# Six-axis industrial robot arm, 10 kg

**Who needs it and why**
- Machine builders fit the arm into their own handling and arc-welding cells. They add the tool, the fence and the control cabinet.
- We expect to deliver 400 arms a year.

**What it must do**
- Payload: 10 kg, with its centre of gravity up to 100 mm ahead of the tool face and 60 mm off the tool axis.
- Reach: 1,564 mm from the base axis to the wrist centre.
- Travel: base ±145°; shoulder 80° back and 135° forward from upright; elbow 65° up and 75° down from level; wrist roll ±160°, wrist bend ±100°, tool turn ±300°.
- Speed: at least 130°/s at base and shoulder, 200°/s at the elbow and 240°/s in the wrist.
- Repeatability: ±0.1 mm.
- Without power, it holds the load in any pose. It still knows its position after two years unplugged.
- The three main axes must be stopped at the ends of their travel even if the controller fails.

**What it must fit**
- Floor: four M16 anchors on a 260 mm square.
- Tool: ISO 9409-1-40-4-M6.
- Cabinet: six 220 V three-phase servo drives, none above 20 A peak, and 24 V for brakes. Its cables end in two size 16 B connectors and one size 3 A.
- Welding cells: a wire feeder with four M8 screws on 143 × 40 mm, and a wire reel bracket with two M8 screws 52 mm apart. Tool and feeder together stay within 10 kg.

**Limits and surroundings**
- Mass: 165 kg at most. It is set in place by crane.
- Dry, dusty factory halls; no washing down.
- A motor can be changed on site without parting the arm's joints.

---

**What the load asks of each axis**

I begin with the link lengths. I put the shoulder 160 mm ahead of the base axis, the elbow 600 mm from the shoulder, and the forearm axis 120 mm above the elbow axis. With 795 mm along the forearm, the reach is 160 + 600 + √(795² + 120²) = 1,564 mm.

The tool face is 105 mm beyond the wrist centre, so the load's centre is up to 205 mm ahead of the bend axis and 60 mm to the side, 214 mm in all. That makes 98 N × 0.214 m = 21 N m, or about 22 with the wrist's own weight. J4 and J5 both see this. J6 sees 98 × 0.06 = 6 N m.

For the big axes I estimate the lower arm at 21 kg, the elbow with its drives at 22, the forearm at 12 and the wrist at 3. With everything stretched out level, J3 holds 9.81 × (22 × 0.04 + 12 × 0.5 + 3 × 0.83 + 10 × 1.02) = 192 N m. J2 holds 9.81 × (21 × 0.25 + 22 × 0.64 + 12 × 1.1 + 3 × 1.43 + 10 × 1.62) = 520 N m.

The cabinet's 20 A limit allows a 1.5 kW motor, which peaks at 18 A. I use it on J1, J2 and J3, with compact cycloidal reducers:

- J1 at 105:1 is rated at 400 N m, and gives 3,000 rpm × 6 / 105 = 171°/s.
- J2 at 121:1 is rated at 600 N m against the 520, and gives 149°/s. Its peak of 1,500 N m leaves about 980 to accelerate with.
- J3 at 81:1 is rated at 245 N m against 192, and gives 222°/s.

The wrist gets strain wave units, which are small and have little backlash. J4 is rated at 47 N m, J5 at 29 and J6 at 10.

**Where the motors and the cables go**

J1 could have a hollow reducer with the cables through its middle. The two cable trunks are 21 and 17 mm thick, so the bore would have to pass 38 mm, and the motor would move aside and need another gear pair. I put the motor on the axis instead, which lets J1 use the same size of reducer as J2. The price is a cable loop. J1's reducer stands on a Ø160 pedestal in a Ø270 drum, and the trunks roll in the ring between them and slide only on acetal.

For J3 I consider a motor down at the shoulder with a parallelogram rod. The motor weighs 7.4 kg, so moving it saves J2 only 7.4 × 9.81 × 0.6 = 44 N m. The rod adds bearings and ties the elbow's travel to the shoulder's. The motor stays at the elbow.

The lower arm is single-sided. A second arm plate would have to pass outside the J3 motor, whose end is 273 mm from the arm's middle plane. One plate leaves both motors free to come off, and the reducers' own bearings have to carry the overhang. That they can isn't shown yet: the tilting moments on J1 to J3 must be worked out and held against the maker's ratings before release.

The J5 and J6 motors could sit behind the elbow and drive through nested shafts. I put them in the fork. They weigh 1.3 kg each and cost J3 about 16 N m, and only cables then pass through J4. Those cables lie slack over 0.57 m, so half a turn twists them 180 / 0.57 = 316° a metre; I specify leads for 360°.

**The wrist**

Each fork motor drives a 1:1 toothed belt. J5's belt turns its reducer directly. J6's turns a cross shaft on the J5 axis, and a pair of mitre gears takes the motion round the corner. Bending J5 therefore also turns J6 by 1/80 of the swing, which the controller must offset. The motors sit on slotted plates, which tension the belts.

**Castings and their joints**

At 400 a year, sand casting suits the large hollow pieces: patterns are simple, and cores make the cable ways. The base is grey iron, because its weight does no harm on the floor. Turret, lower arm, elbow, forearm tube and fork are A356 aluminium. The lower arm is a cored box with a conduit channel outside; its core windows are only Ø40, since the box carries torsion.

On J1 to J3 the motor's pilot and the reducer's bore are finished in one set-up, so that the long input gear runs true.

The outputs are clamped by friction. Six M12 screws at 55 kN on a 45 mm radius hold 6 × 55 × 0.15 × 45 = 2,230 N m, above J2's peak. Steel discs under the heads protect the aluminium. On J1 to J4 a spigot centres the output and a diamond pin clocks it; a round pin could fight the spigot.

J4's bearing carries the forearm. Even if J3's whole peak of 612 N m came from a load at the far end, it would see 612 × 0.85 = 520 N m, against a rating of 580.

**Stops, grease and power loss**

J1 has a steel pin in a polyurethane sleeve, which a dog under the turret meets at 170° each way. J2 has two polyurethane blocks, and J3 two bumpers on steel posts. The pin and the posts are soft enough to bend in a bad overrun, and can be renewed.

The three large reducers, the J4 gear case and the wrist's gear room are closed grease chambers, each with a fill plug and a vent plug that can be reached on the installed arm.

Every motor has a brake. J2 needs 520 / 121 = 4.3 N m at its motor, and the brake holds 16. A 3.3 Ah battery in the base feeds the encoders with 0.12 mA: 3.3 / 0.00012 = 27,500 hours.

**Building and servicing it**

The harness goes into the drum first, then the turret is lowered and bolted from below. J1 and J2 motors, lower arm, elbow, forearm tube and wrist follow; elbow and wrist are built on the bench. The looms end in connectors, so each can be renewed without cutting a lead. Greasing, zero-setting with gauge pins and running-in come next. The four service covers go on last, so I draw them lying beside the arm.

**Against the brief**

- Payload: met on static torque at all six axes; tightest at J2, 520 of 600 N m. The masses are estimates, and the bearings of J1 to J3 are still to be checked for tilting.
- Reach: met, 1,564 mm.
- Travel: met. Base ±165°, shoulder 90° back and 155° forward, elbow 75° up and 85° down, wrist ±180°, ±115° and ±360°.
- Speed: met by gearing, 171, 149 and 222°/s, then 275°/s or more in the wrist.
- Repeatability: to be tested. At full reach 0.1 mm is only 0.2 arc minutes, so it rests on how well the reducers return to the same place.
- Holding without power: met by the brakes. J5 and J6 hold through their belts, so a broken belt lets that axis go, and the tool can drop on whoever is teaching the arm. The manual therefore has both belts inspected every six months and changed after 8,000 hours or two years, whichever comes first, and it keeps people out from under the tool. Taking a belt off frees its axis too, so for that the tool comes off first and the bare wrist is let down to hang.
- Position memory: met, about three years by calculation.
- End stops: fitted on J1 to J3; to be tested. J3's bumpers are small. They give about 5 mm before steel meets the arm, and a blow at full speed bends a post.
- Floor, tool, cabinet, feeder and reel interfaces: met. The foot has four Ø18 holes for M16 on a 260 mm square, the tool flange is ISO 9409-1-40-4-M6, no motor peaks above 18 A, the base has two size 16 B connectors and one 3 A, the feeder gets four M8 threads on 143 × 40 mm, and the reel bracket two M8 threads 52 mm apart.
- Mass: 145 kg estimated, to be weighed. Two M12 eye bolts, good for 340 kg each in a straight pull (DIN 580), take the crane's slings, with a spreader bar.
- Dust: to be tested. The covers have foam gaskets, but the cable bay's hood is open where the conduit leaves. It needs a rubber collar there, which isn't in the model yet.
- Motor change: met; no joint is parted, and J4's motor comes out through the barrel's rear. The brake goes with the motor, so the manual has the tool taken off and the arm held first. For J2 and J3 it hangs in a crane's sling round the middle of the forearm tube. Stretched out level without its load, the arm weighs on J2 with 9.81 × (21 × 0.25 + 22 × 0.64 + 12 × 1.1 + 3 × 1.43) = 361 N m, so the sling pulls 361 / 0.86 = 420 N. For J4 to J6 the bare wrist, 3 kg, is let down to hang.

The conduit past the shoulder is the part I expect to wear. Beyond about 90° forward it bends tighter than three diameters, so its life at 135° must be tested, and it is made to be replaced.

design.py (build123d, millimetres) builds the pieces and their assembly, and ends with product, the parts list, where each made piece names the folder of its shop programs. Its other words: bodies: what moves as one, the first standing still; joins: how the copies of a body hold; joints: a tree, each at 0 in the pose drawn; couples: gears, screws, belts and cables; cables: drawn only; order: each copy with the way it comes from, and how far; show: about six seconds of the product at work; stands: false if it is held, hung or bolted down; mounted: what a wall, door or bench holds; beside: lies by the product; yearly: how many are made in a year; spec: the ratings, loads, sizes and flows of such a product; drives: what moves each axis; tools: tool points with their payload. Part 1 of 5:

FILE: design.py
"""Six-axis industrial arm: 10 kg payload, 1564 mm reach to the wrist centre."""

import math
from functools import cache
from typing import NamedTuple

from build123d import *


# ---------------------------------------------------------------- axes
SHOULDER_X, SHOULDER_Z = 160, 465
ARM_LENGTH = 600
ELBOW_OFFSET = 120
FOREARM_LENGTH = 795
TOOL_FACE = 105
FOREARM_RISE, FOREARM_ROLL = 4, -3

ARM = Pos(SHOULDER_X, 0, SHOULDER_Z)
ELBOW = ARM * Pos(0, 0, ARM_LENGTH) * Rot(0, -FOREARM_RISE, 0)
FOREARM = ELBOW * Pos(0, 0, ELBOW_OFFSET) * Rot(FOREARM_ROLL, 0, 0)
WRIST = FOREARM * Pos(FOREARM_LENGTH, 0, 0)

UP, DOWN, NEAR, FAR, AHEAD, BACK = (0, 0, 1), (0, 0, -1), (0, -1, 0), (0, 1, 0), (1, 0, 0), (-1, 0, 0)
STAND = (Align.CENTER, Align.CENTER, Align.MIN)
CUT = Mode.SUBTRACT

STOCK = 3  # machining stock on castings
DRAFT = 1  # degrees
BLEND = 4  # where the walls of a casting meet
FIT = 0.04  # play of a spigot, taken off the shaft
PIN_PRESS = 0.04  # what a pressed pin is larger than its reamed hole
LEAD = 0.5  # lead-in chamfer of seats and spigots
PITCH = {3: 0.5, 4: 0.7, 5: 0.8, 6: 1, 8: 1.25, 10: 1.5, 12: 1.75, 16: 2}
CLEAR = {3: 3.4, 4: 4.5, 5: 5.5, 6: 6.6, 8: 9, 10: 11, 12: 13.5, 16: 18}


class Holes(NamedTuple):
    """A set of like holes: their mouths, the way the mouths face, and their sizes."""

    spots: list
    out: tuple
    d: float
    depth: float
    kind: str = "drill"  # drill, tap or ream
    through: bool = False
    sink: tuple = ()  # counterbore: diameter, depth
    fine: float = 0  # pitch, if not coarse

    @property
    def pitch(self):
        return self.fine or PITCH[self.d]

    @property
    def core(self):
        """Diameter of the drill."""
        return round(self.d - self.pitch + 0.01, 1) if self.kind == "tap" else self.d - 0.2 * (self.kind == "ream")

    @property
    def drilled(self):
        """Depth of the drill's full diameter."""
        return self.depth + (0 if self.through or self.kind == "drill" else 3 * self.pitch if self.kind == "tap" else 1.5)

    def seats(self, lift=0):
        """Where the heads of their screws bear."""
        rise = lift - (self.sink[1] if self.sink else 0)
        return [Plane(Vector(p) + Vector(self.out) * rise, z_dir=self.out).location for p in self.spots]

    def backs(self, lift=0):
        """The same, for screws that come from the other end."""
        return [Plane(Vector(p) - Vector(self.out) * (self.depth + lift), z_dir=-Vector(self.out)).location for p in self.spots]

    def threads(self):
        return [{"male": False, "d": self.d, "pitch": self.pitch, "from": list(p), "to": list(Vector(p) - Vector(self.out) * self.depth)} for p in self.spots]


class Seat(NamedTuple):
    """A machined bore: the middle of its mouth, the way it faces, and the diameter at which it is cored."""

    at: tuple
    out: tuple
    d: float
    depth: float
    cored: float = 0
    lead: float = LEAD


class Flap(NamedTuple):
    """A flange of a sheet: where its bend starts, the way it grows (0 is +y), its angle and its outline beyond the bend."""

    at: tuple
    turn: float
    angle: float
    outline: Sketch
    flaps: tuple = ()


class Clip(NamedTuple):
    """A cable clip: what it holds, the width of its band, its screw, and how far that stands to the side."""

    d: float
    width: float
    screw: int
    reach: float

    @property
    def rise(self):
        """From its seat to the middle of the cable."""
        return self.d / 2 + CLIP_WALL


class SmallServo(NamedTuple):
    """A servo motor with a 60 flange: its shaft, the width and top of its key, and how far its stator reaches back from the face."""

    shaft: float
    key: float
    key_top: float
    stator_end: float

    @property
    def brake_end(self):
        return self.stator_end + 26

    @property
    def length(self):
        return self.brake_end + 19

    @property
    def outlets(self):
        """Power and encoder leads, back from the face."""
        return 20, self.brake_end + 6


def frame(at, out, x):
    return Plane(at, x_dir=x, z_dir=out).location


def polar(r, angle):
    return r * math.cos(math.radians(angle)), r * math.sin(math.radians(angle))


def spaced(count, first=0):
    return [first + k * 360 / count for k in range(count)]


def circle_of(pcd, angles, z=0, place=Location()):
    return [tuple((place * Pos(*polar(pcd / 2, a), z)).position) for a in angles]


def corners(a, b):
    return [(-a, -b), (a, -b), (a, b), (-a, b)]


# ---------------------------------------------------------------- bought drives
# Servo motors: the shaft points along +z from the flange face, the sockets along +x.
BIG_FLANGE, BIG_FLANGE_T, BIG_CORNER_D, BIG_PCD, BIG_PILOT, BIG_PILOT_L = 130, 12, 165, 145, 110, 6
BIG_SHAFT, BIG_SHAFT_L, BIG_KEY, BIG_KEY_TOP = 22, 55, 8, 14
BIG_STATOR_END, BIG_BRAKE_END, BIG_LENGTH = 72, 120, 168
POWER_SOCKET, BRAKE_SOCKET, ENCODER_SOCKET = (94, 40), (70, 92), (62, 141)  # plug seat: out from the axis, back from the face
SOCKET_D, BRAKE_SOCKET_D, SOCKET_L = 28, 20, 9
SHORT_PLUG, LONG_PLUG, BRAKE_PLUG = (36, 33, 24), (36, 85, 44), (26, 25, 20)  # nut diameter, height, reach of the outlet
SMALL_FLANGE, SMALL_CORNER, SMALL_FLANGE_T, SMALL_PCD, SMALL_PILOT, SMALL_PILOT_L = 60, 8, 8, 70, 50, 3
SMALL_SHAFT_L = 30
WRIST_SERVO, J4_SERVO = SmallServo(11, 4, 7, 52), SmallServo(14, 5, 9, 77)  # 200 W, and 400 W
MOTOR_BOLTS = spaced(4, 45)
BIG_SHAFT_THREAD = Holes([(0, 0, BIG_SHAFT_L)], UP, 6, 18, "tap")
DRAW_GRIP = 14  # of the screw that holds an input gear on its motor
LEAD_D, ENCODER_LEAD_D, THIN_LEAD_D, WRIST_LEAD_D, EARTH_D = 7, 6, 4.5, 6.5, 3.5  # power, encoder, brake and small motor, wrist power, earth
INLINE_L, INLINE, SLIM_INLINE = 26, (16, 14), (11, 10)  # connector pairs in the leads; the slim ones pass the hollow J4 axis beside the wrist's other leads
TRUNK_D, POWER_TRUNK_D, SIGNAL_TRUNK_D, GUARD_BUNDLE_D, BRANCH_D, WRIST_BUNDLE_D = 28, 21, 17, 24, 14, 14  # their leads fill three quarters of them at most
CLIP_WALL, CLIP_LEGS = 2.8, 2.2
TRUNK_CLIP, CONDUIT_CLIP, WRIST_CLIP = Clip(TRUNK_D, 15, 6, 23), Clip(34, 70, 6, 27), Clip(WRIST_BUNDLE_D, 12, 5, 15)
SET_SCREW, DOWEL, SMALL_DOWEL, SHIM = (4, 5), (6, 16), (3, 8), (8, 14, 1)
# Where a close spigot or a dowel locates a piece, a diamond pin clocks it: its head bears on two lands, and is free along the line to the other fit
DIAMOND_D, DIAMOND_LAND, DIAMOND_ANGLE = 5.98, 1, 60  # over the lands, their width, and between the flats; its length is the dowel's
DIAMOND_SHANK_D = 6.015  # p6, for a press fit in an H7 hole that keeps the pin from turning
FLOOR_WASHER, BUMPER_WASHER, END_WASHER = (17, 30, 3), (13, 20, 2), (4.3, 12, 1.6)


class Cycloidal(NamedTuple):
    """A two-stage cycloidal reducer. Its flange seats on z = 0, the motor lies below, the output above."""

    od: float
    pcd: float
    screw: int
    pilot: float
    pilot_l: float
    flange: float
    case_top: float
    out_z: float
    out_d: float
    out_pcd: float
    out_screw: int
    out_depth: float
    spread: float  # between the screws of one group of three

    @property
    def groups(self):
        return [side + k * self.spread for side in (0, 180) for k in (-1, 0, 1)]

    def dowel(self, place=Location(), out=UP):
        """The hole of the diamond pin that clocks a link to the output."""
        return Holes(circle_of(self.out_pcd, [90], self.out_z, place), out, DOWEL[0], 9, "ream")


LARGE = Cycloidal(183, 168, 8, 151, 16, 24, 47, 54, 130, 90, 12, 24, 34)  # compact size 60, for J1 and J2
SMALL = Cycloidal(133, 123, 5, 113, 17, 20, 38, 45, 94, 64, 10, 21, 40)  # compact size 25, for J3
CASE_BOLTS = spaced(16, 11.25)
RING_CORD, RING_GAP = 2, 1.6  # O-rings under each reducer's spigot, each large motor's flange and the J4 motor's pilot, squeezed by a fifth
MOTOR_GROOVE_D = BIG_PILOT + 2.6 * RING_CORD
J1_SEAT, J1_FACE = 170, 219  # heights of the reducer's seat and the motor's face
J2_SEAT, J2_FACE = -38, 84
J3_SEAT, J3_FACE = -24, 105
J1_UNIT, J1_MOTOR = frame((0, 0, J1_SEAT), DOWN, AHEAD), frame((0, 0, J1_FACE), DOWN, BACK)
J2_UNIT, J2_MOTOR = ARM * frame((0, J2_SEAT, 0), NEAR, UP), ARM * frame((0, J2_FACE, 0), NEAR, DOWN)
J3_UNIT, J3_MOTOR = frame((0, J3_SEAT, 0), NEAR, AHEAD), frame((0, J3_FACE, 0), NEAR, DOWN)  # on the elbow
J2_OUTPUT, J3_OUTPUT = frame((0, J2_SEAT, 0), NEAR, UP), frame((0, J3_SEAT, ARM_LENGTH), NEAR, AHEAD)  # on the lower arm
LARGE_OUTPUT_THREADS = Holes(circle_of(LARGE.out_pcd, LARGE.groups, LARGE.out_z), UP, LARGE.out_screw, LARGE.out_depth, "tap")
SMALL_OUTPUT_THREADS = Holes(circle_of(SMALL.out_pcd, SMALL.groups, SMALL.out_z), UP, SMALL.out_screw, SMALL.out_depth, "tap")
SMALL_MOTOR_HOLES = Holes(circle_of(SMALL_PCD, MOTOR_BOLTS), UP, CLEAR[4], SMALL_FLANGE_T, through=True)

# Strain wave units: the flange seats on z = 0, the output looks along +z.
J4_OD, J4_FLANGE, J4_PCD, J4_BODY, J4_BELOW, J4_OUT_Z, J4_OUT_D, J4_OUT_PCD = 147, 11, 132, 115, 32.5, 25, 97, 72  # hollow size 32
J4_BORE, J4_IN_Z, J4_IN_D, J4_IN_PCD = 36, -39.5, 45, 40.5
J5_OD, J5_FLANGE, J5_PCD, J5_BODY, J5_OUT_Z, J5_OUT_D, J5_OUT_PCD = 79, 9, 71, 63, 23, 48, 27
J5_BOLTS, J5_OWN_SCREWS, OWN_SCREW = spaced(12), spaced(4, 75), (4.4, 3.8, 2)  # the four small screws that hold the unit together: counterbore, head, height
J6_OD, J6_FLANGE, J6_PCD, J6_BODY, J6_OUT_Z, J6_OUT_D, J6_OUT_PCD, J6_PILOT, J6_NECK = 73, 10, 65, 56, 38, 46, 33, 20, 28
STUB, KEY, KEY_FLOOR = 8, (2, 10), 2.8  # input shafts of the wrist, their DIN 6885 key, and its floor from the axis
KEY_TOP = KEY_FLOOR + KEY[0]
HUB_PCD, J5_PIN_PCD = 54, 38  # of the J4 hub's screws and dowel, and of the J5 output's dowel
J4_OUTPUT_THREADS = Holes(circle_of(J4_OUT_PCD, spaced(12, 15), J4_OUT_Z), UP, 5, 10, "tap")
J4_INPUT_THREADS = Holes(circle_of(J4_IN_PCD, spaced(6), J4_IN_Z), DOWN, 3, 7, "tap")
J5_OUTPUT_THREADS = Holes(circle_of(J5_OUT_PCD, spaced(6, 30), J5_OUT_Z), UP, 5, 9.5, "tap")
J6_OUTPUT_THREADS = Holes(circle_of(J6_OUT_PCD, spaced(8, 22.5), J6_OUT_Z), UP, 3, 10, "tap")
J4_OUTPUT_DOWEL = Holes(circle_of(HUB_PCD, [180], J4_OUT_Z), UP, DOWEL[0], 9, "ream")
J5_OUTPUT_DOWEL = Holes(circle_of(J5_PIN_PCD, [180], J5_OUT_Z), UP, SMALL_DOWEL[0], 4.5, "ream")
J6_OUTPUT_DOWEL = Holes(circle_of(J6_OUT_PCD, [270], J6_OUT_Z), UP, SMALL_DOWEL[0], 4.5, "ream")
J4_FLANGE_HOLES = Holes(circle_of(J4_PCD, spaced(12, 15), J4_FLANGE), UP, CLEAR[5], J4_FLANGE, through=True)
J5_FLANGE_HOLES = Holes(circle_of(J5_PCD, J5_BOLTS, -J5_FLANGE), DOWN, CLEAR[4], J5_FLANGE, sink=(8.6, 4))
J6_FLANGE_HOLES = Holes(circle_of(J6_PCD, spaced(8, 22.5), J6_FLANGE), UP, CLEAR[4], J6_FLANGE, sink=(7.4, 5))

# Mastering: at the zero of each axis a gauge pin passes through a reamed hole in each of its two links; for J6 a gauge
# reaches from the tool's dowel hole to a hole in the wrist's nose. The lower arm stands upright then, and the forearm level
GAUGE_PIN, SMALL_GAUGE_PIN = 6, 4
J1_ZERO, J2_ZERO, J3_ZERO = (152, 125), (101, 112), (82, -65)  # radius about the axis, and angle from +x
J4_ZERO_X, J5_ZERO, J6_ZERO = 169, 90, (33, -34)

# ---------------------------------------------------------------- base
FOOT, FOOT_T, FOOT_R, FOOT_EDGE, RELIEF_W, RELIEF_H = 306, 25, 18, 2, 70, 5
BOLT_PITCH = 260
BASE_PARTING = FOOT_T - FOOT_EDGE
DRUM_D, DRUM_BORE, DRUM_TOP, DRUM_FLOOR, DRUM_STEP = 292, 270, 184, 25, 2
PEDESTAL_D, PEDESTAL_BORE, PEDESTAL_T, PEDESTAL_RIM = 160, 128, 20, 5
PEDESTAL_TOP = J1_SEAT - LARGE.out_z
BOX_REAR, BOX_W, BOX_TOP, BOX_WALL, BOX_FRAME = -250, 200, 158, 8, 12
WINDOW_W, WINDOW_Z = 156, (40, 144)
CELL_BOX_X, CELL_BOX_Y, CELL_BOX_TOP, CELL_BOX_WALL = (-249, -189), (-100, 48), 192, 8
CELL_X, CELL_Y = sum(CELL_BOX_X) / 2, sum(CELL_BOX_Y) / 2
CELL_PAD, CELL_FLOOR, CELL_BOTTOM = (30, 104), 169, 160
LID, LID_T, LID_SCREW = (56, 143), 2, (22, 65)
PANEL, PANEL_T, PANEL_Z, PANEL_SCREW = (192, 128), 5, 93, (87, 52)
HAN_AT = [(-50, 93), (16, 99)]  # power and encoder connectors: y, z
HAN_FLANGE, HAN_FLANGE_T, HAN_BODY, HAN_H, HAN_SCREW, HAN_CUTOUT = (43, 113), 4, (43, 93), 27, (16, 51.5), (35, 86)  # size 16 B
HAN_SEAL, HAN_PROUD = 3, 7  # how far the seal and the insert stand out of the housing
LEVER_PIVOT, LEVER_TURNS = (22, 18), [(0, 100), (75, 95)]  # from the middle and the panel; how far each lever stands open
SIGNAL_AT, SIGNAL_SCREW, SIGNAL_CUTOUT = (64, 128), 15, 21  # size 3 A
BOARD, BOARD_T, BOARD_SCREW, BOARD_Y, STANDOFF = (36, 52), 1.6, (11, 21), CELL_Y - 27, 8
PACK, PACK_Y, PACK_SCREWS = (30, 40, 17), CELL_Y + 23, [(-8, 25), (8, 25)]
# J1's stop is a pin of mild steel in a polyurethane sleeve. In an overrun it bends, which spares the reducer, and is then renewed
STOP_R, STOP_PIN, STOP_PIN_SUNK, STOP_SLEEVE, STOP_BOSS = 156, (20, 75), 38, (25.5, 19.5), (46, 50)
LOOP_R, LOOP_Z, LOOP_BEND = 120, (DRUM_FLOOR, 198.5), 46
LEDGE_R, LEDGE_Z, LEDGE_SPAN = 104, (141, 149), (165, 265)  # carries the loop's upper run
# The loop slides on plastic only: on a shoe over the ledge, whose noses are bent down over its ends, and on a liner that is sprung into the drum
SHOE_T, SHOE_OUT, SHOE_NOSE, SHOE_SCREWS = 8, 132, (75, 2), (111, (170, 215, 260))  # nose: angle, straight end; screws: radius, angles
LINER_T, LINER_Z, LINER_SEAM, LINER_PLAY = 1.5, (32, 194), 330, 1  # seam and play in degrees
LINER_LEDGE, LINER_NIB, LINER_GIVE = (LEDGE_SPAN[0] - LINER_PLAY, LEDGE_SPAN[1] + LINER_PLAY), (236, 240), 1.5
LINER_WINDOWS = [  # angles, heights
    ((148, 212), (LINER_Z[0], LEDGE_Z[0])),  # for the trunks
    (LINER_LEDGE, LEDGE_Z),
    ((172, 188), (LEDGE_Z[0], BOX_TOP + 2)),  # for the stop's boss
    *[(span, (LEDGE_Z[0] - LINER_GIVE, LEDGE_Z[0])) for span in ((LINER_LEDGE[0], LINER_NIB[0]), (LINER_NIB[1], LINER_LEDGE[1]))],  # leave a nib, which bears under the ledge
    ((LINER_NIB[0] - 18, LINER_NIB[1] + 18), (LEDGE_Z[0] - 8, LEDGE_Z[0] - 5.5)),  # lets the nib give to the casting
]
TRUNK_CLIP_PLACE = Rot(0, 0, 150) * frame((116, 0, DRUM_FLOOR), UP, BACK)
GREASE_WAY_Y, GREASE_WAY_Z, GREASE_GROOVE, GREASE_FLAT = 54, 14.5, (10, 5), (FOOT / 2 - 2.5, 16, 20)  # the flat: y, width, diameter of its ends
ZERO_RIB_W, ZERO_RIB_TOP = 22, 168
EARTH_AT, EARTH_BOSS, LUG, LUG_BARREL = (-215, -62, 50), (22, 18), (12, 1), (5, 9, 19)  # boss: length, width; lug: diameter, thickness; its barrel: diameter, from, to
PANEL_FACE = BOX_REAR - PANEL_T

FLOOR_HOLES = Holes([(x, y, FOOT_T) for x, y in corners(BOLT_PITCH / 2, BOLT_PITCH / 2)], UP, CLEAR[16], FOOT_T, through=True, sink=(32, 1.5))
DRAINS = Holes(circle_of(PEDESTAL_D + 28, spaced(4, 12), RELIEF_H), DOWN, 6.5, DRUM_FLOOR - RELIEF_H, through=True)
FLOOR_GRIP = FOOT_T - FLOOR_HOLES.sink[1] + FLOOR_WASHER[2]
PEDESTAL_SEAT = Seat((0, 0, PEDESTAL_TOP + PEDESTAL_RIM), UP, LARGE.out_d, PEDESTAL_RIM)
PEDESTAL_HOLES = Holes(circle_of(LARGE.out_pcd, LARGE.groups, LARGE.out_z + PEDESTAL_T + 2, J1_UNIT), DOWN, CLEAR[12], PEDESTAL_T + 2, through=True, sink=(20, 2))
PEDESTAL_DOWEL = LARGE.dowel(J1_UNIT)
GREASE_DROP = Holes([(0, GREASE_WAY_Y, PEDESTAL_TOP - GREASE_GROOVE[1])], UP, 9, PEDESTAL_TOP - GREASE_GROOVE[1] - GREASE_WAY_Z + 2)  # J1's grease way, out to the far side of the foot
GREASE_RUN = Holes([(0, GREASE_FLAT[0], GREASE_WAY_Z)], FAR, 9, GREASE_FLAT[0] - GREASE_WAY_Y + 2)
FOOT_PORT = Holes(GREASE_RUN.spots, FAR, 10, 10, "tap", fine=1)
PANEL_SPOTS = [(y, PANEL_Z + z) for y, z in corners(*PANEL_SCREW)]
PANEL_THREADS = Holes([(BOX_REAR, y, z) for y, z in PANEL_SPOTS], BACK, 5, BOX_FRAME, "tap", True)
LID_SPOTS = [(LID_SCREW[0], -LID_SCREW[1]), (-LID_SCREW[0], LID_SCREW[1])]
LID_THREADS = Holes([(CELL_X + x, CELL_Y + y, CELL_BOX_TOP) for x, y in LID_SPOTS], UP, 4, 8, "tap")
BOARD_THREADS = Holes([(CELL_X + x, BOARD_Y + y, CELL_FLOOR) for x, y in corners(*BOARD_SCREW)], UP, 3, 7, "tap")
PACK_THREADS = Holes([(CELL_X + x, PACK_Y + y, CELL_FLOOR) for x, y in PACK_SCREWS], UP, 3, 7, "tap")
CELL_WAY = Holes([(CELL_X - 6, CELL_Y - 59, CELL_BOTTOM)], UP, 10, CELL_BOTTOM - BOX_TOP + BOX_WALL, through=True)
STOP_PIN_HOLE = Holes([(-STOP_R, 0, BOX_TOP)], UP, STOP_PIN[0], STOP_PIN_SUNK, "ream")
STOP_PIN_VENT = Holes(STOP_PIN_HOLE.spots, UP, 6, STOP_BOSS[1], through=True)
STOP_PIN_THREAD = Holes([(0, 0, STOP_PIN[1])], UP, 8, 12, "tap")  # for a puller
BASE_ZERO = Holes([(*polar(*J1_ZERO), ZERO_RIB_TOP)], UP, GAUGE_PIN, 10, "ream")
TRUNK_CLIP_THREAD = Holes(circle_of(2 * TRUNK_CLIP.reach, [0], 0, TRUNK_CLIP_PLACE), UP, TRUNK_CLIP.screw, 12, "tap")
LEDGE_THREADS = Holes(circle_of(2 * SHOE_SCREWS[0], SHOE_SCREWS[1], LEDGE_Z[1]), UP, 4, LEDGE_Z[1] - LEDGE_Z[0], "tap", True)
SHOE_HOLES = Holes([(x, y, SHOE_T) for x, y, _ in LEDGE_THREADS.spots], UP, CLEAR[4], SHOE_T, through=True, sink=(8, 5))
SHOE_PLACE = Pos(0, 0, LEDGE_Z[1])
EARTH_THREAD = Holes([EARTH_AT], BACK, 6, 13, "tap")
HAN_THREADS = Holes([(y + a, z - PANEL_Z + b, 0) for y, z in HAN_AT for a, b in corners(*HAN_SCREW)], DOWN, 4, PANEL_T, "tap", True)
SIGNAL_THREADS = Holes([(SIGNAL_AT[0] + a, SIGNAL_AT[1] - PANEL_Z, 0) for a in (-SIGNAL_SCREW, SIGNAL_SCREW)], DOWN, 3, PANEL_T, "tap", True)
PANEL_PLACE = frame((PANEL_FACE, 0, PANEL_Z), AHEAD, FAR)

# ---------------------------------------------------------------- turret
DISC_D, DISC_LOW, DISC_UNDER, DISC_TOP, SKIRT = 356, 177, 199, 213, 6
J1_BOSS_D, J1_PAD = 190, 132
NEAR_PLATE, FAR_PLATE, FAR_CHEEK_Y, PLATE_EDGE = (-85, -70), (84, 102), 70, 2.5
SHOULDER_D, SHOULDER_BORE, SHOULDER_ROOM, SHOULDER_FLAT = 212, 188, (0, 60), (59, 62)  # the flat (x, y) lets a driver past to the J1 motor's screws
NEAR_OUTLINE = [(-50, 205, 0), (-50, 368, 0), (46, 368, 56), (49, 516, 12), (24, 540, 3), (24, 567, 3), (SHOULDER_X, 567, 0), (243, 403, 0), (140, 266, 40), (140, 205, 0)]  # x, z, radius
FAR_OUTLINE = [(-146, 205, 0), (-146, 279, 6), (-89, 375, 6), (26, 375, 60), (27, 512, 6), (5, 538, 3), (5, 562, 3), (SHOULDER_X, 562, 0), (243, 403, 0), (140, 266, 40), (140, 205, 0)]
FRONT_WALL = [(140, 205, 0), (140, 266, 40), (243, 403, 0), (228, 402, 0), (129, 270, 50), (129, 205, 0)]
CHEEK_RIM = [(-146, 205, 0), (-146, 279, 6), (-89, 375, 6), (-5, 375, 0), (-5, 361, 0), (-81, 361, 6), (-135, 274, 6), (-135, 205, 0)]
BAY_FACE, BAY_LIP, BAY_WALL = -185, 12, 10
BAY_REAR = [(-158, 205, 0), (-158, 240, 10), (-59, 372, 8), (-40, 372, 0), (-40, 205, 0)]
BAY_OUTLINE = [(-98, 203, 5), (-98, 320, 5), (-59, 372, 8), (-14, 372, 8), (33, 322, 10), (84, 320, 10), (135, 296, 6), (135, 203, 8)]
BAY_ROOM = [(-148, DISC_TOP, 0), (-148, 236, 6), (-55, 360, 6), (-19, 360, 6), (29, 311, 10), (82, 309, 10), (125, 289, 6), (125, DISC_TOP, 0)]
BAY_WINDOW = [(-86, DISC_TOP, 0), (-86, 313, 4), (-48, 340, 4), (2, 340, 4), (36, 306, 4), (40, 289, 8), (62, 287, 4), (115, 264, 4), (125, 249, 4), (125, DISC_TOP, 0)]
BAY_SCREWS, BAY_BOSS_D = [(-85, 214), (124, 214), (-57, 358), (48, 304)], 18
HARNESS_WAY_R, HARNESS_WAY_W, HARNESS_WAY_SPAN, HARNESS_WAY_TOP = 130, 60, (204, 279), 240  # the arc in the bay's floor
STRAP, STRAP_ANGLES = (7.6, 1.3), (176, 184)  # hold the loop's moving end under the disc
BRANCH_WAY, BRANCH_WAY_D = (100, 243), 40
BAY_PLUGS = [((60, y, 294), (10, 0, -1)) for y in (-134, -116)]  # power and encoder of J2: middle, heading
GUARD_AT, GUARD_D, GUARD_BORE, GUARD_R, GUARD_ARC, GUARD_TAIL, GUARD_LEAN = (-22, -122, 269), 32, 26, 70, 70, 22, 30
SADDLE_X, SADDLE_SCREW, SADDLE_T = -15, 25, 1.5
CONDUIT_D, CONDUIT_AT, CONDUIT_Y, CONDUIT_RISE = 34, (66, 258), -182, 38
FITTING_D, FITTING_L, FITTING_THREAD = 44, 42, 32  # M32 x 1.5
FITTING_LATCH = (25, (11, 13))  # from the seat, and the size of its window
BRACKET_Y, BRACKET_T, BRACKET_W = -100, 4, 48
BRACKET_PLACE = frame((CONDUIT_AT[0], BRACKET_Y, CONDUIT_AT[1]), NEAR, AHEAD) * Rot(0, 0, CONDUIT_RISE - 90)
BUNDLE_D, BAY_BUNDLE = 3 * LEAD_D, [((0, -122, 269), AHEAD), ((15, -127, 265), (5, -3.4, -2.4)), ((27, -148, 251), (2, -6, -3)), ((39, -173, 243), (4, -4, 0)), ((57, -182, 251), (4, 0, 3))]  # point, heading
BRACKET_SPOTS = [(-30, -24), (0, -22)]
REAR_STOP_X, REAR_STOP_BAR, REAR_STOP_T, REAR_STOP_L, REAR_STOP_LIP, ROOF, STOP_EDGE = -37, (25, 30), 12, 50, 12, 372, 2
FRONT_STOP_AT, FRONT_STOP, FRONT_STOP_SCREWS = (157, -118, 251), (40, 40, 42), [(5, -12), (5, 12)]
FRONT_STOP_HEEL = FRONT_STOP_AT[0] - FRONT_STOP[0] / 2  # the block leans on the bay's wall, which takes the blow off its screws
DOG_W, DOG_IN, DOG_LOW, STOP_ACCESS_D = 26, 147, 176, 30  # J1 stop, and the hole by which its pin is renewed
# The robot is lifted by two M12 eye bolts in the shoulder's lugs, on slings that a spreader bar holds clear of the elbow, with J2 at -20
# and J3 at 45 degrees: its centre of gravity then lies between the eyes and below them. They come out again before it runs
EYE_X, EYE_BOSS, LUG_TOPS = 72, (32, 36), (NEAR_OUTLINE[5][1], FAR_OUTLINE[6][1])  # boss: diameter, height

J1_BORE = Seat((0, 0, J1_SEAT), DOWN, LARGE.pilot, LARGE.pilot_l + RING_GAP, LARGE.pilot - 2 * STOCK)
J1_PILOT = Seat((0, 0, J1_SEAT + J1_BORE.depth), DOWN, BIG_PILOT, J1_FACE - J1_SEAT - J1_BORE.depth, BIG_PILOT - 2 * STOCK)
J1_CASE_THREADS = Holes(circle_of(LARGE.pcd, CASE_BOLTS, 0, J1_UNIT), DOWN, 8, 18, "tap")
J1_MOTOR_THREADS = Holes(circle_of(BIG_PCD, MOTOR_BOLTS, 0, J1_MOTOR), UP, 8, 15, "tap")  # blind, to keep the grease in
J1_GROOVE = Seat((0, 0, J1_FACE), UP, MOTOR_GROOVE_D, RING_GAP, lead=0)
J1_PORT = Holes([(4, 73, J1_FACE)], UP, 10, 10, "tap", fine=1)
J1_PORT_WAY = Holes([(J1_PORT.spots[0][0], J1_PORT.spots[0][1] - 3, J1_PILOT.at[2])], DOWN, 5, J1_PILOT.depth - J1_PORT.drilled + 1)
J1_PAD_CUT, J1_PORT_CUT = (180, 136, 50), (0, 33)  # the motor's spot face: length, width, corner radius; the middle of its sweep over the port
J2_RECESS = Seat((SHOULDER_X, NEAR_PLATE[0], SHOULDER_Z), NEAR, LARGE.od + 3, J2_SEAT - NEAR_PLATE[0], LARGE.od + 3 - 2 * STOCK)
J2_BORE = Seat((SHOULDER_X, J2_SEAT, SHOULDER_Z), NEAR, LARGE.pilot, J1_BORE.depth, J1_BORE.cored)
J2_MOTOR_RECESS = Seat((SHOULDER_X, FAR_PLATE[1], SHOULDER_Z), FAR, BIG_CORNER_D + 5, FAR_PLATE[1] - J2_FACE, BIG_CORNER_D + 5 - 2 * STOCK)
J2_GROOVE = Seat((SHOULDER_X, J2_FACE, SHOULDER_Z), FAR, MOTOR_GROOVE_D, RING_GAP, J1_PILOT.cored, 0)
J2_PILOT = Seat((SHOULDER_X, J2_FACE - RING_GAP, SHOULDER_Z), FAR, BIG_PILOT, J2_FACE - RING_GAP - SHOULDER_ROOM[1], J1_PILOT.cored)
J2_PORT = Holes([(SHOULDER_X, J2_FACE, SHOULDER_Z + 75)], FAR, 10, J2_FACE - SHOULDER_ROOM[1], "tap", True, fine=1)
J2_CASE_THREADS = Holes(circle_of(LARGE.pcd, CASE_BOLTS, 0, J2_UNIT), NEAR, 8, 18, "tap")
J2_MOTOR_THREADS = Holes(circle_of(BIG_PCD, MOTOR_BOLTS, 0, J2_MOTOR), FAR, 8, 15, "tap")
BAY_COVER_THREADS = Holes([(x, BAY_FACE, z) for x, z in BAY_SCREWS], NEAR, 5, 10, "tap")
SADDLE_THREADS = Holes([(SADDLE_X, GUARD_AT[1] + SADDLE_T, GUARD_AT[2] + z) for z in (-SADDLE_SCREW, SADDLE_SCREW)], NEAR, 5, 11, "tap")
BRACKET_THREADS = Holes([tuple((BRACKET_PLACE * Pos(x, y)).position) for x, y in BRACKET_SPOTS], NEAR, 5, 11, "tap")
REAR_STOP_THREAD = Holes([(REAR_STOP_X, BAY_FACE, ROOF - 9)], NEAR, 6, 17, "tap")
FRONT_STOP_THREADS = Holes([(FRONT_STOP_AT[0] + x, FRONT_STOP_AT[1], FRONT_STOP_AT[2] + z) for x, z in FRONT_STOP_SCREWS], NEAR, 6, 16, "tap")
REAR_STOP_HOLE = Holes([(0, REAR_STOP_THREAD.spots[0][2] - ROOF, REAR_STOP_LIP)], UP, CLEAR[6], REAR_STOP_LIP, through=True, sink=(11, 6))
FRONT_STOP_HOLES = Holes([(x, z, FRONT_STOP[2]) for x, z in FRONT_STOP_SCREWS], UP, CLEAR[6], FRONT_STOP[2], through=True, sink=(11, 6))
FIXTURE_THREADS = Holes([(x, y, DISC_TOP) for x, y in ((-60, 130), (60, 130), (0, 122), (-104, 48))], UP, 8, DISC_TOP - DISC_UNDER, "tap", True)  # hold the casting for its first cut
CHEEK_HOLES = Holes([(-87, FAR_PLATE[1], z) for z in (281, 333)], FAR, 8, FAR_PLATE[1] - FAR_PLATE[0], "tap", True)  # for a wire reel's bracket
EYE_THREADS = Holes([(EYE_X, plate[0] + EYE_BOSS[0] / 2 + 1, top) for plate, top in zip((NEAR_PLATE, FAR_PLATE), LUG_TOPS)], UP, 12, 24, "tap")
STRAP_HOLES = Holes([(*polar(LOOP_R + way * (POWER_TRUNK_D + STRAP[1]) / 2, a), DISC_TOP) for a in STRAP_ANGLES for way in (-1, 1)], UP, 9, DISC_TOP - DISC_UNDER, through=True)
TURRET_EARTH = Holes([(-15, FAR_PLATE[1] + 3, 280)], FAR, 6, 13, "tap")
TURRET_J1_ZERO = Holes([(*polar(*J1_ZERO), DISC_UNDER)], DOWN, GAUGE_PIN, DISC_TOP - DISC_UNDER, "ream", True)
TURRET_J2_ZERO = Holes([(SHOULDER_X + polar(*J2_ZERO)[0], NEAR_PLATE[0], SHOULDER_Z + polar(*J2_ZERO)[1])], NEAR, GAUGE_PIN, 10, "ream")

# ---------------------------------------------------------------- lower arm: origin on J2
HUB_D, TOP_D, TOP_SKIRT_D, TOP_SKIRT_T, HUB_BLEND, ARM_EDGE = 200, 124, 138, 6, 200, 5
HUB_FACE, TOP_FACE, ARM_OUTSIDE, ARM_INSIDE = -88, -65, -232, -127
FOLDS = (137, 447)  # where the outer face turns in
ARM_OUTER = [(-138, -110, 0), (-146, 8, 120), (ARM_OUTSIDE, FOLDS[0], 20), (ARM_OUTSIDE, FOLDS[1], 20), (-120, 576, 30), (-120, 680, 0)]  # y, z, radius
ARM_INNER = [(TOP_FACE + STOCK, 680, 0), (TOP_FACE + STOCK, 520, 20), (ARM_INSIDE, 436, 90), (ARM_INSIDE, 170, 90), (HUB_FACE + STOCK, 104, 20), (HUB_FACE + STOCK, -110, 0)]
CHANNEL_W, TOP_POCKET_D = 96, 108
LOW_SEAT, TOP_SEAT, LOW_PAD_W, TOP_PAD_D = -117, -88, 86, 98
CHANNEL_FLOOR = [(LOW_SEAT + 2, -110, 0), (LOW_SEAT + 2, 102, 6), (-186, 194, 40), (-186, 436, 40), (TOP_SEAT + 2, 545, 4), (TOP_SEAT + 2, 680, 0), (-260, 680, 0), (-260, -110, 0)]
ARM_ROOM, ARM_ROOM_W = [(-178, 197, 30), (-178, 433, 30), (-103, 513, 5), (-84, 508, 5), (-135, 439, 90), (-135, 168, 90), (-106, 121, 5), (-119, 121, 3)], 106
CORE_WINDOWS, CORE_WINDOW_D = (235, 335), 40  # small and round, because the box that they open carries the arm's torsion
COVER_W, COVER_T, COVER_SCREW_X, COVER_SCREW_Z, COVER_POST_W = 101, 2, 35, (177, 398), 16
EARS, EAR_R, NOTCH_R = ((66, 22), (42, 27)), 12, 10  # lower and upper: length, angle
SHOULDER_DISC, ELBOW_DISC_D, DISC_T = (194, 92), 103, 8  # the lower one is cut to the channel's width
CLIP_PAD, CLIP_PAD_Y, CLIP_PAD_Z = (90, 18), -190, sum(CORE_WINDOWS) / 2  # for the conduit's clip
# The clip is a hinged tee, whose ribs lock in the corrugations of the conduit's two lengths; the arm's earth core leaves between them
TEE_FOOT, TEE_AT, TEE_GAP, TEE_BRANCH, TEE_RIB, TEE_RIB_PITCH = 6, 20, 14, (11, 27), (31, 1.5), 8  # branch: diameter, reach; rib: bore, width
STRIKE_AT, STRIKE, STRIKE_Y, STRIKE_LEAN = (66, 541.5), (46, 20), -99, 15  # J3's front bumper meets a milled face 4 degrees past the range; it leans to lengthen the lever
J2_OUT, J3_OUT = J2_SEAT - LARGE.out_z, J3_SEAT - SMALL.out_z

HUB_SEAT = Seat((0, HUB_FACE, 0), FAR, LARGE.out_d, HUB_FACE - J2_OUT)
TOP_HUB_SEAT = Seat((0, TOP_FACE, ARM_LENGTH), FAR, SMALL.out_d, TOP_FACE - J3_OUT)
HUB_HOLES = Holes(circle_of(LARGE.out_pcd, LARGE.groups, LARGE.out_z, J2_OUTPUT), FAR, CLEAR[12], J2_OUT - LOW_SEAT, through=True)
TOP_HUB_HOLES = Holes(circle_of(SMALL.out_pcd, SMALL.groups, SMALL.out_z, J3_OUTPUT), FAR, CLEAR[10], J3_OUT - TOP_SEAT, through=True)
HUB_DOWEL, TOP_HUB_DOWEL = LARGE.dowel(J2_OUTPUT, FAR), SMALL.dowel(J3_OUTPUT, FAR)
HUB_PORT = Holes([(0, J2_OUT, 0)], FAR, CLEAR[12], HUB_HOLES.depth, through=True)
TOP_HUB_PORT = Holes([(0, J3_OUT, ARM_LENGTH)], FAR, CLEAR[12], TOP_HUB_HOLES.depth, through=True)
COVER_THREADS = Holes([(x, ARM_OUTSIDE, z) for z in COVER_SCREW_Z for x in (-COVER_SCREW_X, COVER_SCREW_X)], NEAR, 5, 12, "tap")
CONDUIT_CLIP_PLACE = frame((0, CLIP_PAD_Y, CLIP_PAD_Z), NEAR, AHEAD)
CONDUIT_CLIP_THREADS = Holes([(way * CONDUIT_CLIP.reach, CLIP_PAD_Y, CLIP_PAD_Z) for way in (-1, 1)], NEAR, CONDUIT_CLIP.screw, ARM_ROOM[0][0] - CLIP_PAD_Y, "tap", True)
ARM_EARTH = CONDUIT_CLIP_THREADS._replace(spots=[(-37, CLIP_PAD_Y, CLIP_PAD_Z + 55)])
ARM_J2_ZERO = Holes([(polar(*J2_ZERO)[0], HUB_FACE, polar(*J2_ZERO)[1])], FAR, GAUGE_PIN, HUB_FACE - LOW_SEAT, "ream", True)
ARM_J3_ZERO = Holes([(polar(*J3_ZERO)[0], TOP_FACE, ARM_LENGTH + polar(*J3_ZERO)[1])], FAR, GAUGE_PIN, 42, "ream", True)
SHOULDER_DISC_HOLES = Holes(circle_of(LARGE.out_pcd, LARGE.groups, DISC_T), UP, CLEAR[12], DISC_T, through=True)
ELBOW_DISC_HOLES = Holes(circle_of(SMALL.out_pcd, SMALL.groups, DISC_T), UP, CLEAR[10], DISC_T, through=True)
SHOULDER_DISC_PORT = Holes([(0, 0, DISC_T)], UP, 10, DISC_T, "tap", True, fine=1)
ELBOW_DISC_PORT = Holes([(0, 0, DISC_T)], UP, 10, DISC_T, "tap", True, fine=1)
SHOULDER_DISC_PLACE, ELBOW_DISC_PLACE = frame((0, LOW_SEAT, 0), NEAR, UP), frame((0, TOP_SEAT, ARM_LENGTH), NEAR, AHEAD)

# ---------------------------------------------------------------- elbow: origin on J3, x along the forearm
BARREL_D, BARREL_BORE, BARREL_X, BARREL_FLANGE = 158, 146, (-102, 125), 20
HOUSING_D, HOUSING_Y, HOUSING_TOP, HOUSING_REAR, ELBOW_FACE_TOP = 162, (-62, 33), 86, -90, 84
NECK_D, NECK_BORE, MOTOR_FLANGE, MOTOR_FLANGE_T, J3_RECESS_D = 128, 104, 140, 18, 147
PAD_X, PAD_Z, PAD_Y, PAD, PAD_WINDOW, PAD_WINDOW_AT = 10, 136, -82, (112, 102), (64, 52), (4, 137)
JUNCTION, JUNCTION_T, JUNCTION_LIP, JUNCTION_SCREW = (100, 70, 95), 1.5, 15, (41, 43)
JUNCTION_EAR, BOX_GASKET, BOX_GASKET_WINDOW = (4, 3), (102, 100), (90, 62)  # the ears close the bends of the lips
BOX_GASKET_T, BOX_GASKET_GAP = 1.5, 1.2  # free, and squeezed
FITTING_Y = -148
TOP_BOSSES, TOP_BOSS_D, TOP_BOSS_Z = [(x, y) for x in (-65, 78) for y in (-20, 20)], 22, 203
BUMPERS, BUMPER = [(-73, 65), (53, 68.5)], (30, 22, 1)
# Each bumper is stretched over a post of mild steel, which is pressed into the housing and bears the drive's peak torque.
# In an overrun at speed the post bends, which spares the reducer, and is then drawn out by its thread and renewed
BUMPER_BORE, BUMPER_POST, BUMPER_POST_SUNK, BUMPER_BOSS = 17.5, 18, 28, (32, 38)
BARREL_PLUGS = [((-75, 4, 102), (-2, 10, -2)), ((-91, 28, 99), (1, 10, -3)), ((-60, 2, 153), (10, 3, 3)), ((-69, 27, 151), (10, 6, 2))]  # power and encoder of J3, then of J4: middle, heading
BOX_PLUGS = [((x, -110, 158), FAR) for x in (-22, 4, -9, 17)]  # power and encoder of J5, then of J6, where the wrist's loom begins
BARREL_POST, BARREL_CLIP_Z = ((-8, 8), (-61, -47), (125, 178)), 148  # carries the clip of the wrist's cables
ZERO_LUG = (18, 18)
BARREL_RIB_Z, BARREL_RIB_D = ELBOW_FACE_TOP - 2, 18  # inside the barrel, behind the step that is milled for the J3 face
OUTLET_AT, OUTLET_REACH, OUTLET_DROP = (-84, 92, 86), 58, 38  # J3 motor's bulkhead connector
OUTLET_D, OUTLET_BOSS = 25, 36  # M25 x 1.5: the connectors on its short leads pass the thread, and it is screwed in before they are plugged
RING_X, RING_SPIGOT, RING_SPIGOT_L, RING_FLOOR_BORE, RING_PCD = (125, 173), 122, 28, 60, 136
RING_BOLTS, RING_PIN = [60, 90, 120, 150, 205, 240, 270, 300], 180
J4_SEAT = 143
GEAR_MODULE, GEAR_TEETH, PINION_TEETH, GEAR_W, PINION_W, BACKLASH = 1, 51, 25, 10, 12, 0.08
GEAR_CENTRES = GEAR_MODULE * (GEAR_TEETH + PINION_TEETH) / 2
GEAR_LIP, GEAR_BORE, GEAR_HUB_L, PINION_HUB, PINION_Z, PINION_ROOM = 3, 28, 11.5, (22, 9), 8, 30
SEAL = (32, 42, 7)  # DIN 3760 A, between the gear's hub and the gear case
GEAR_CASE_D, GEAR_CASE_BORE, GEAR_CASE_L, GEAR_CASE_FLOOR, GEAR_CASE_PCD = 119, 92, 21.5, 13, 106
GEAR_CASE_ROOM_X, MOTOR_WAY_X, MOTOR_WAY_PLAY = 67, 35, 2.5  # how far back the barrel is cored for the gear case, and milled for the motor's flange
SLEEVE_D, SLEEVE_BORE, SLEEVE_FLANGE, SLEEVE_L = 26, 22, (36, 3), 96

J4_HUB_D, J4_HUB_SPIGOT, J4_HUB_T, J4_HUB_LIP = 146, 104, 13, 3
BARREL_AXIS = frame((0, 0, ELBOW_OFFSET), AHEAD, FAR)
RING_PLACE = BARREL_AXIS * Pos(0, 0, RING_X[0])
J4_UNIT = BARREL_AXIS * Pos(0, 0, J4_SEAT)
GEAR_CASE_PLACE = RING_PLACE * Pos(0, 0, -RING_SPIGOT_L - GEAR_CASE_L)
J4_MOTOR = GEAR_CASE_PLACE * Pos(GEAR_CENTRES, 0) * Rot(0, 0, 90)
RING_L, RING_STEP, RING_FLOOR = RING_X[1] - RING_X[0], J4_SEAT - RING_X[0], J4_SEAT - J4_BELOW - 1 - RING_X[0]
J4_OUT = J4_SEAT + J4_OUT_Z
BARREL_CLIP_PLACE = frame((BARREL_POST[0][0], sum(BARREL_POST[1]) / 2, BARREL_CLIP_Z), BACK, DOWN)

J3_RECESS = Seat((0, HOUSING_Y[0], 0), NEAR, J3_RECESS_D, J3_SEAT - HOUSING_Y[0], J3_RECESS_D - 2 * STOCK)
J3_BORE = Seat((0, J3_SEAT, 0), NEAR, SMALL.pilot, SMALL.pilot_l + RING_GAP, SMALL.pilot - 2 * STOCK)
J3_GROOVE = Seat((0, J3_FACE, 0), FAR, MOTOR_GROOVE_D, RING_GAP, NECK_BORE, 0)
J3_PILOT = Seat((0, J3_FACE - RING_GAP, 0), FAR, BIG_PILOT, BIG_PILOT_L, NECK_BORE)
J3_PORT = Holes([(NECK_D / 2, 60, 0)], AHEAD, 10, (NECK_D - NECK_BORE) / 2 + 1, "tap", True, (16, 1), 1)
RING_SEAT = Seat((BARREL_X[1], 0, ELBOW_OFFSET), AHEAD, RING_SPIGOT, BARREL_FLANGE, RING_SPIGOT - 2 * STOCK)
J3_CASE_THREADS = Holes(circle_of(SMALL.pcd, CASE_BOLTS, 0, J3_UNIT), NEAR, SMALL.screw, 12, "tap")
J3_MOTOR_THREADS = Holes(circle_of(BIG_PCD, MOTOR_BOLTS, 0, J3_MOTOR), FAR, 8, MOTOR_FLANGE_T, "tap", True)
BUMPER_HOLES = Holes([(x, HOUSING_Y[0], z) for x, z in BUMPERS], NEAR, BUMPER_POST, BUMPER_POST_SUNK, "ream")
BUMPER_POST_THREAD = Holes([(0, 0, BUMPER[1])], UP, 12, 17, "tap")
JUNCTION_THREADS = Holes([(PAD_X + x, PAD_Y, PAD_Z + z) for x, z in corners(*JUNCTION_SCREW)], NEAR, 5, 12, "tap")
TOP_BOSS_THREADS = Holes([(x, y, TOP_BOSS_Z) for x, y in TOP_BOSSES], UP, 8, 10, "tap")  # for a wire feeder
OUTLET_THREAD = Holes([OUTLET_AT], FAR, OUTLET_D, 40, "tap", True, fine=1.5)
REAR_COVER_THREADS = Holes(circle_of(BARREL_BORE - 2, spaced(4), BARREL_X[0], BARREL_AXIS), BACK, 4, 8, "tap")
BARREL_THREADS = Holes(circle_of(RING_PCD, RING_BOLTS, 0, RING_PLACE), AHEAD, 6, 15.5, "tap")
BARREL_DOWEL = Holes(circle_of(RING_PCD, [RING_PIN], 0, RING_PLACE), AHEAD, 6, 9, "ream")
BARREL_CLIP_THREAD = Holes(circle_of(2 * WRIST_CLIP.reach, [0], 0, BARREL_CLIP_PLACE), BACK, WRIST_CLIP.screw, 11.5, "tap")
ELBOW_EARTH = Holes([(47, PAD_Y, PAD_WINDOW_AT[1] + z) for z in (-10, 10)], NEAR, 6, 16, "tap", True)  # in the junction box, for the main loom and the wrist's
ELBOW_ZERO = Holes([(polar(*J3_ZERO)[0], HOUSING_Y[0], polar(*J3_ZERO)[1])], NEAR, GAUGE_PIN, 10, "ream")
RING_HOLES = Holes(circle_of(RING_PCD, RING_BOLTS, RING_STEP), UP, CLEAR[6], RING_STEP, through=True, sink=(11, 6.5))
RING_DOWEL = Holes(circle_of(RING_PCD, [RING_PIN]), DOWN, 6, 9, "ream")
RING_THREADS = Holes(circle_of(J4_PCD, spaced(12, 15), RING_STEP), UP, 5, 11, "tap")
RING_PINION_WAY = Seat((GEAR_CENTRES, 0, -RING_SPIGOT_L), DOWN, PINION_ROOM, RING_FLOOR + RING_SPIGOT_L, lead=0)
RING_ZERO = Holes([(BARREL_D / 2, 0, J4_ZERO_X - RING_X[0])], AHEAD, SMALL_GAUGE_PIN, 6, "ream", True)
GEAR_CASE_BOLTS, GEAR_CASE_PINS = [50, 110, 180, 250, 310], [145, 215]
RING_REAR_THREADS = Holes(circle_of(GEAR_CASE_PCD, GEAR_CASE_BOLTS, -RING_SPIGOT_L), DOWN, 5, RING_PINION_WAY.depth, "tap", True)
RING_REAR_DOWELS = Holes(circle_of(GEAR_CASE_PCD, GEAR_CASE_PINS, -RING_SPIGOT_L), DOWN, 6, 9, "ream")
GEAR_CASE_HOLES = Holes(circle_of(GEAR_CASE_PCD, GEAR_CASE_BOLTS, GEAR_CASE_L), UP, CLEAR[5], GEAR_CASE_L, through=True)
GEAR_CASE_DOWELS = Holes(circle_of(GEAR_CASE_PCD, GEAR_CASE_PINS), DOWN, 6, GEAR_CASE_L, "ream", True)
GEAR_CASE_THREADS = Holes(circle_of(SMALL_PCD, MOTOR_BOLTS, 0, Pos(GEAR_CENTRES, 0)), DOWN, 4, 9.2, "tap")  # blind, to keep the grease in
GEAR_CASE_PORTS = Holes(circle_of(70, [140, 220]), DOWN, 10, GEAR_CASE_FLOOR, "tap", True, fine=1)
GEAR_CASE_PILOT = Seat((GEAR_CENTRES, 0, 0), DOWN, SMALL_PILOT, SMALL_PILOT_L + RING_GAP)
GEAR_CASE_ROOM = Seat((0, 0, GEAR_CASE_L), UP, GEAR_CASE_BORE, GEAR_CASE_L - GEAR_CASE_FLOOR)
PINION_WAY = Seat((GEAR_CENTRES, 0, GEAR_CASE_L), UP, PINION_ROOM, GEAR_CASE_L, lead=0)
SEAL_SEAT = Seat((0, 0, GEAR_CASE_FLOOR), UP, SEAL[1], SEAL[2])
GEAR_CASE_WAY = Seat((-3, 0, 0), DOWN, SLEEVE_BORE, GEAR_CASE_FLOOR - SEAL_SEAT.depth, lead=1)
GEAR_HOLES = Holes(circle_of(J4_IN_PCD, spaced(6)), DOWN, CLEAR[3], GEAR_W, through=True)
J4_HUB_HOLES = Holes(circle_of(J4_OUT_PCD, spaced(12, 15), J4_HUB_T), UP, CLEAR[5], J4_HUB_T, through=True, sink=(9.5, 5.5))
J4_HUB_THREADS = Holes(circle_of(HUB_PCD, spaced(8, 22.5), J4_HUB_T), UP, 6, J4_HUB_T, "tap", True)
J4_HUB_DOWEL = Holes(circle_of(HUB_PCD, [0], J4_HUB_T), UP, DOWEL[0], 9, "ream")  # blind, so that the hub's two pins can't change places
J4_HUB_REAR_DOWEL = Holes([(x, y, J4_HUB_T) for x, y, _ in J4_OUTPUT_DOWEL.spots], UP, DOWEL[0], J4_HUB_T, "ream", True)
J4_HUB_ZERO = Holes([(J4_HUB_D / 2, 0, J4_ZERO_X - J4_OUT)], AHEAD, SMALL_GAUGE_PIN, 8, "ream")
PINION_THREAD = Holes([(0, PINION_HUB[0] / 2, PINION_HUB[1] / 2)], FAR, 4, 5, "tap", True)  # a quarter turn from the key

# ---------------------------------------------------------------- forearm tube: origin on its rear face, x along J4
TUBE_X, TUBE_L, TUBE_D, TUBE_BORE, TUBE_FLOOR = 175, 175, 82, 68, 20
TUBE_REAR_D, TUBE_REAR_T, TUBE_FRONT_D, TUBE_FRONT_T, TUBE_BAND_D, TUBE_BAND_T = 138, 14, 141, 30, 146, 14
RIB_R, RIB_T, TUBE_RIM_T = 57, 13, 7
CLAMP_RING, CLAMP_RING_T = (67, 38), 4  # under the heads of the tube's screws
JOINT_SPIGOT, JOINT_SPIGOT_L, JOINT_PCD, JOINT_PIN = 96, 4, 124, 30
JOINT_PAIRS, JOINT_SPREAD = [69, 111, 249, 291], 7  # the screws stand above and below the fork, where a driver passes it
JOINT_BOLTS = [a + way * JOINT_SPREAD for a in JOINT_PAIRS for way in (-1, 1)]
TUBE_AXIS = frame((0, 0, 0), AHEAD, FAR)
TUBE_RECESS = J4_OUT + J4_HUB_T - TUBE_X
TUBE_HOLES = Holes(circle_of(HUB_PCD, spaced(8, 22.5), TUBE_RECESS, TUBE_AXIS), BACK, CLEAR[6], TUBE_FLOOR - TUBE_RECESS, through=True)
TUBE_REAR_DOWEL = Holes(circle_of(HUB_PCD, [0], TUBE_RECESS, TUBE_AXIS), BACK, DOWEL[0], 9, "ream")
TUBE_THREADS = Holes(circle_of(JOINT_PCD, JOINT_BOLTS, TUBE_L, TUBE_AXIS), AHEAD, 6, 15, "tap")
TUBE_DOWEL = Holes(circle_of(JOINT_PCD, [JOINT_PIN], TUBE_L, TUBE_AXIS), AHEAD, 6, 9, "ream")

# ---------------------------------------------------------------- fork and wrist: origin at the wrist centre
FORK_REAR = TUBE_X + TUBE_L - FOREARM_LENGTH
FORK_FLANGE_D, FORK_FLANGE_T, FORK_NECK_BORE, FORK_SPOT = 138, 24, 66, (40, 73.5, 22)  # spot faces under the screws: cutter, its reach, what is left of the flange
FORK_SPIGOT = JOINT_SPIGOT - 0.12  # milled, so it has more play than a turned one
FORK_POST = ((-300, -281), (WRIST_CLIP.rise, 25), (-45, 45))  # carries the clip of the wrist's cables and the earth screw
FORK_H, FORK_W, FORK_NOSE, FORK_ROOM_H, FORK_GAP = 95, 124, -316, 84, 86
BAY_X, SLOT_END, NEAR_WEB_X, FAR_WEB_X = (-302, -85), -78, -167, (-250, -160)
WEB_Y, LEG_POCKET_H, LEG_POCKET_D = (50, 58), 72, 82
J5_MOTOR_X, J6_MOTOR_X = -127.5, -195  # belts of 115 and 160 teeth
MOTOR_PLATE, MOTOR_PLATE_T, PLATE_SCREW, PLATE_SLOT = (62, 80), 4, (20, 34.5), 7.5
WEB_WINDOW, WEB_CUT = 62, (82, 83, 20)  # the spot face behind each web: length, height, corner radius
NEAR_WINDOW_R, FAR_WINDOW_R = 4, 12  # the far web ties roof and floor in the middle of the open bay, so its window is well rounded
FORK_PLUGS = [((-250, -27, 8), (5, -6, 5)), ((-249, 0, 23), (8, 0, 5)), ((-250, 23, 10), (7, 5, 5)), ((-277, -37, 21), (-3, -9, 1))]  # J5 power and encoder, J6 power and encoder: middle, heading
FORK_COVER_SPOTS = [(-309, 0), (-191, -41), (-191, 41), (-81, -41.5), (-81, 41.5)]
BELT_PITCH, BELT_W, PULLEY_TEETH, PULLEY_Y, PULLEY_HUB, PULLEY_L, PULLEY_FLANGE = 3, 9, 30, 60, (24, 9), 21.7, (32, 1.2)  # HTD 3M
BELT_Y = PULLEY_Y + (PULLEY_HUB[1] + PULLEY_L) / 2
WRIST_W, WRIST_H, WRIST_NOSE = 82, 84, 66
MITRE_MODULE, MITRE_TEETH, MITRE_FACE, MITRE_BACK, MITRE_HUB, MITRE_SCREW = 1.5, 20, 6, 25, 20, 21.5
CARTRIDGE_Y, CARTRIDGE_SPIGOT, CARTRIDGE_FLANGE, CARTRIDGE_PCD = (26, 31, 36, 45, 56), 40, 59, 50
CROSS_SEAL = (12, 22, 7)  # DIN 3760 A: shuts the wrist's gear room, and runs on the cross shaft's hardened collar
CROSS_D, CROSS_COLLAR, CROSS_Y, SPACER = 10, CROSS_SEAL[0], (12, 26, 34, 59.5, 81), (13, 7)
CROSS_BEARING, SUPPORT_BEARING = (10, 22, 6), (30, 42, 7)  # 6900 and 6806
CLIP_Y, CLIP_GROOVE = CROSS_Y[2] + 2 * CROSS_BEARING[2] + SPACER[1], (23, 1.1)  # DIN 472
MITRE_KEY, PULLEY_KEY = 19, 65.5  # middles of the keys, from the wrist centre
CAP_Y, CAP_BOSS, CAP_BORE = (44, 50, 54, 57, 59), 52, 16
TOOL_D, TOOL_RIM, TOOL_RIM_L, TOOL_RECESS, TOOL_PCD = 60, 50, 5, (25, 6), 40  # ISO 9409-1-40-4-M6
J6_SEAT = WRIST_NOSE - J6_FLANGE
TOOL_T = TOOL_FACE - J6_SEAT - J6_OUT_Z
J5_OUT = J5_OUT_Z - WEB_Y[0]
J5_UNIT, J6_UNIT = frame((0, -WEB_Y[0], 0), FAR, AHEAD), frame((J6_SEAT, 0, 0), AHEAD, FAR)
CROSS_AXIS, TOOL_PLACE = frame((0, 0, 0), FAR, AHEAD), frame((TOOL_FACE - TOOL_T, 0, 0), AHEAD, UP)
J5_MOTOR, J6_MOTOR = frame((J5_MOTOR_X, MOTOR_PLATE_T - WEB_Y[0], 0), NEAR, UP), frame((J6_MOTOR_X, WEB_Y[0] - MOTOR_PLATE_T, 0), FAR, UP)

FORK_HOLES = Holes(circle_of(JOINT_PCD, JOINT_BOLTS, FORK_REAR, TUBE_AXIS), BACK, CLEAR[6], FORK_SPOT[2], through=True)
FORK_DOWEL = Holes(circle_of(JOINT_PCD, [JOINT_PIN], FORK_REAR, TUBE_AXIS), BACK, 6, 9, "ream")
FORK_CLIP_PLACE = frame((-290, FORK_POST[1][0], 0), NEAR, UP)
FORK_CLIP_THREAD = Holes(circle_of(2 * WRIST_CLIP.reach, [0], 0, FORK_CLIP_PLACE), NEAR, WRIST_CLIP.screw, 11.5, "tap")
FORK_EARTH = Holes([(-288, FORK_POST[1][0], -20)], NEAR, 6, FORK_POST[1][1] - FORK_POST[1][0], "tap", True)
FORK_ZERO = Holes(circle_of(J5_PCD, [J5_ZERO], WEB_Y[0], CROSS_AXIS), FAR, SMALL_GAUGE_PIN, WEB_Y[0] - FORK_GAP / 2, "ream", True)
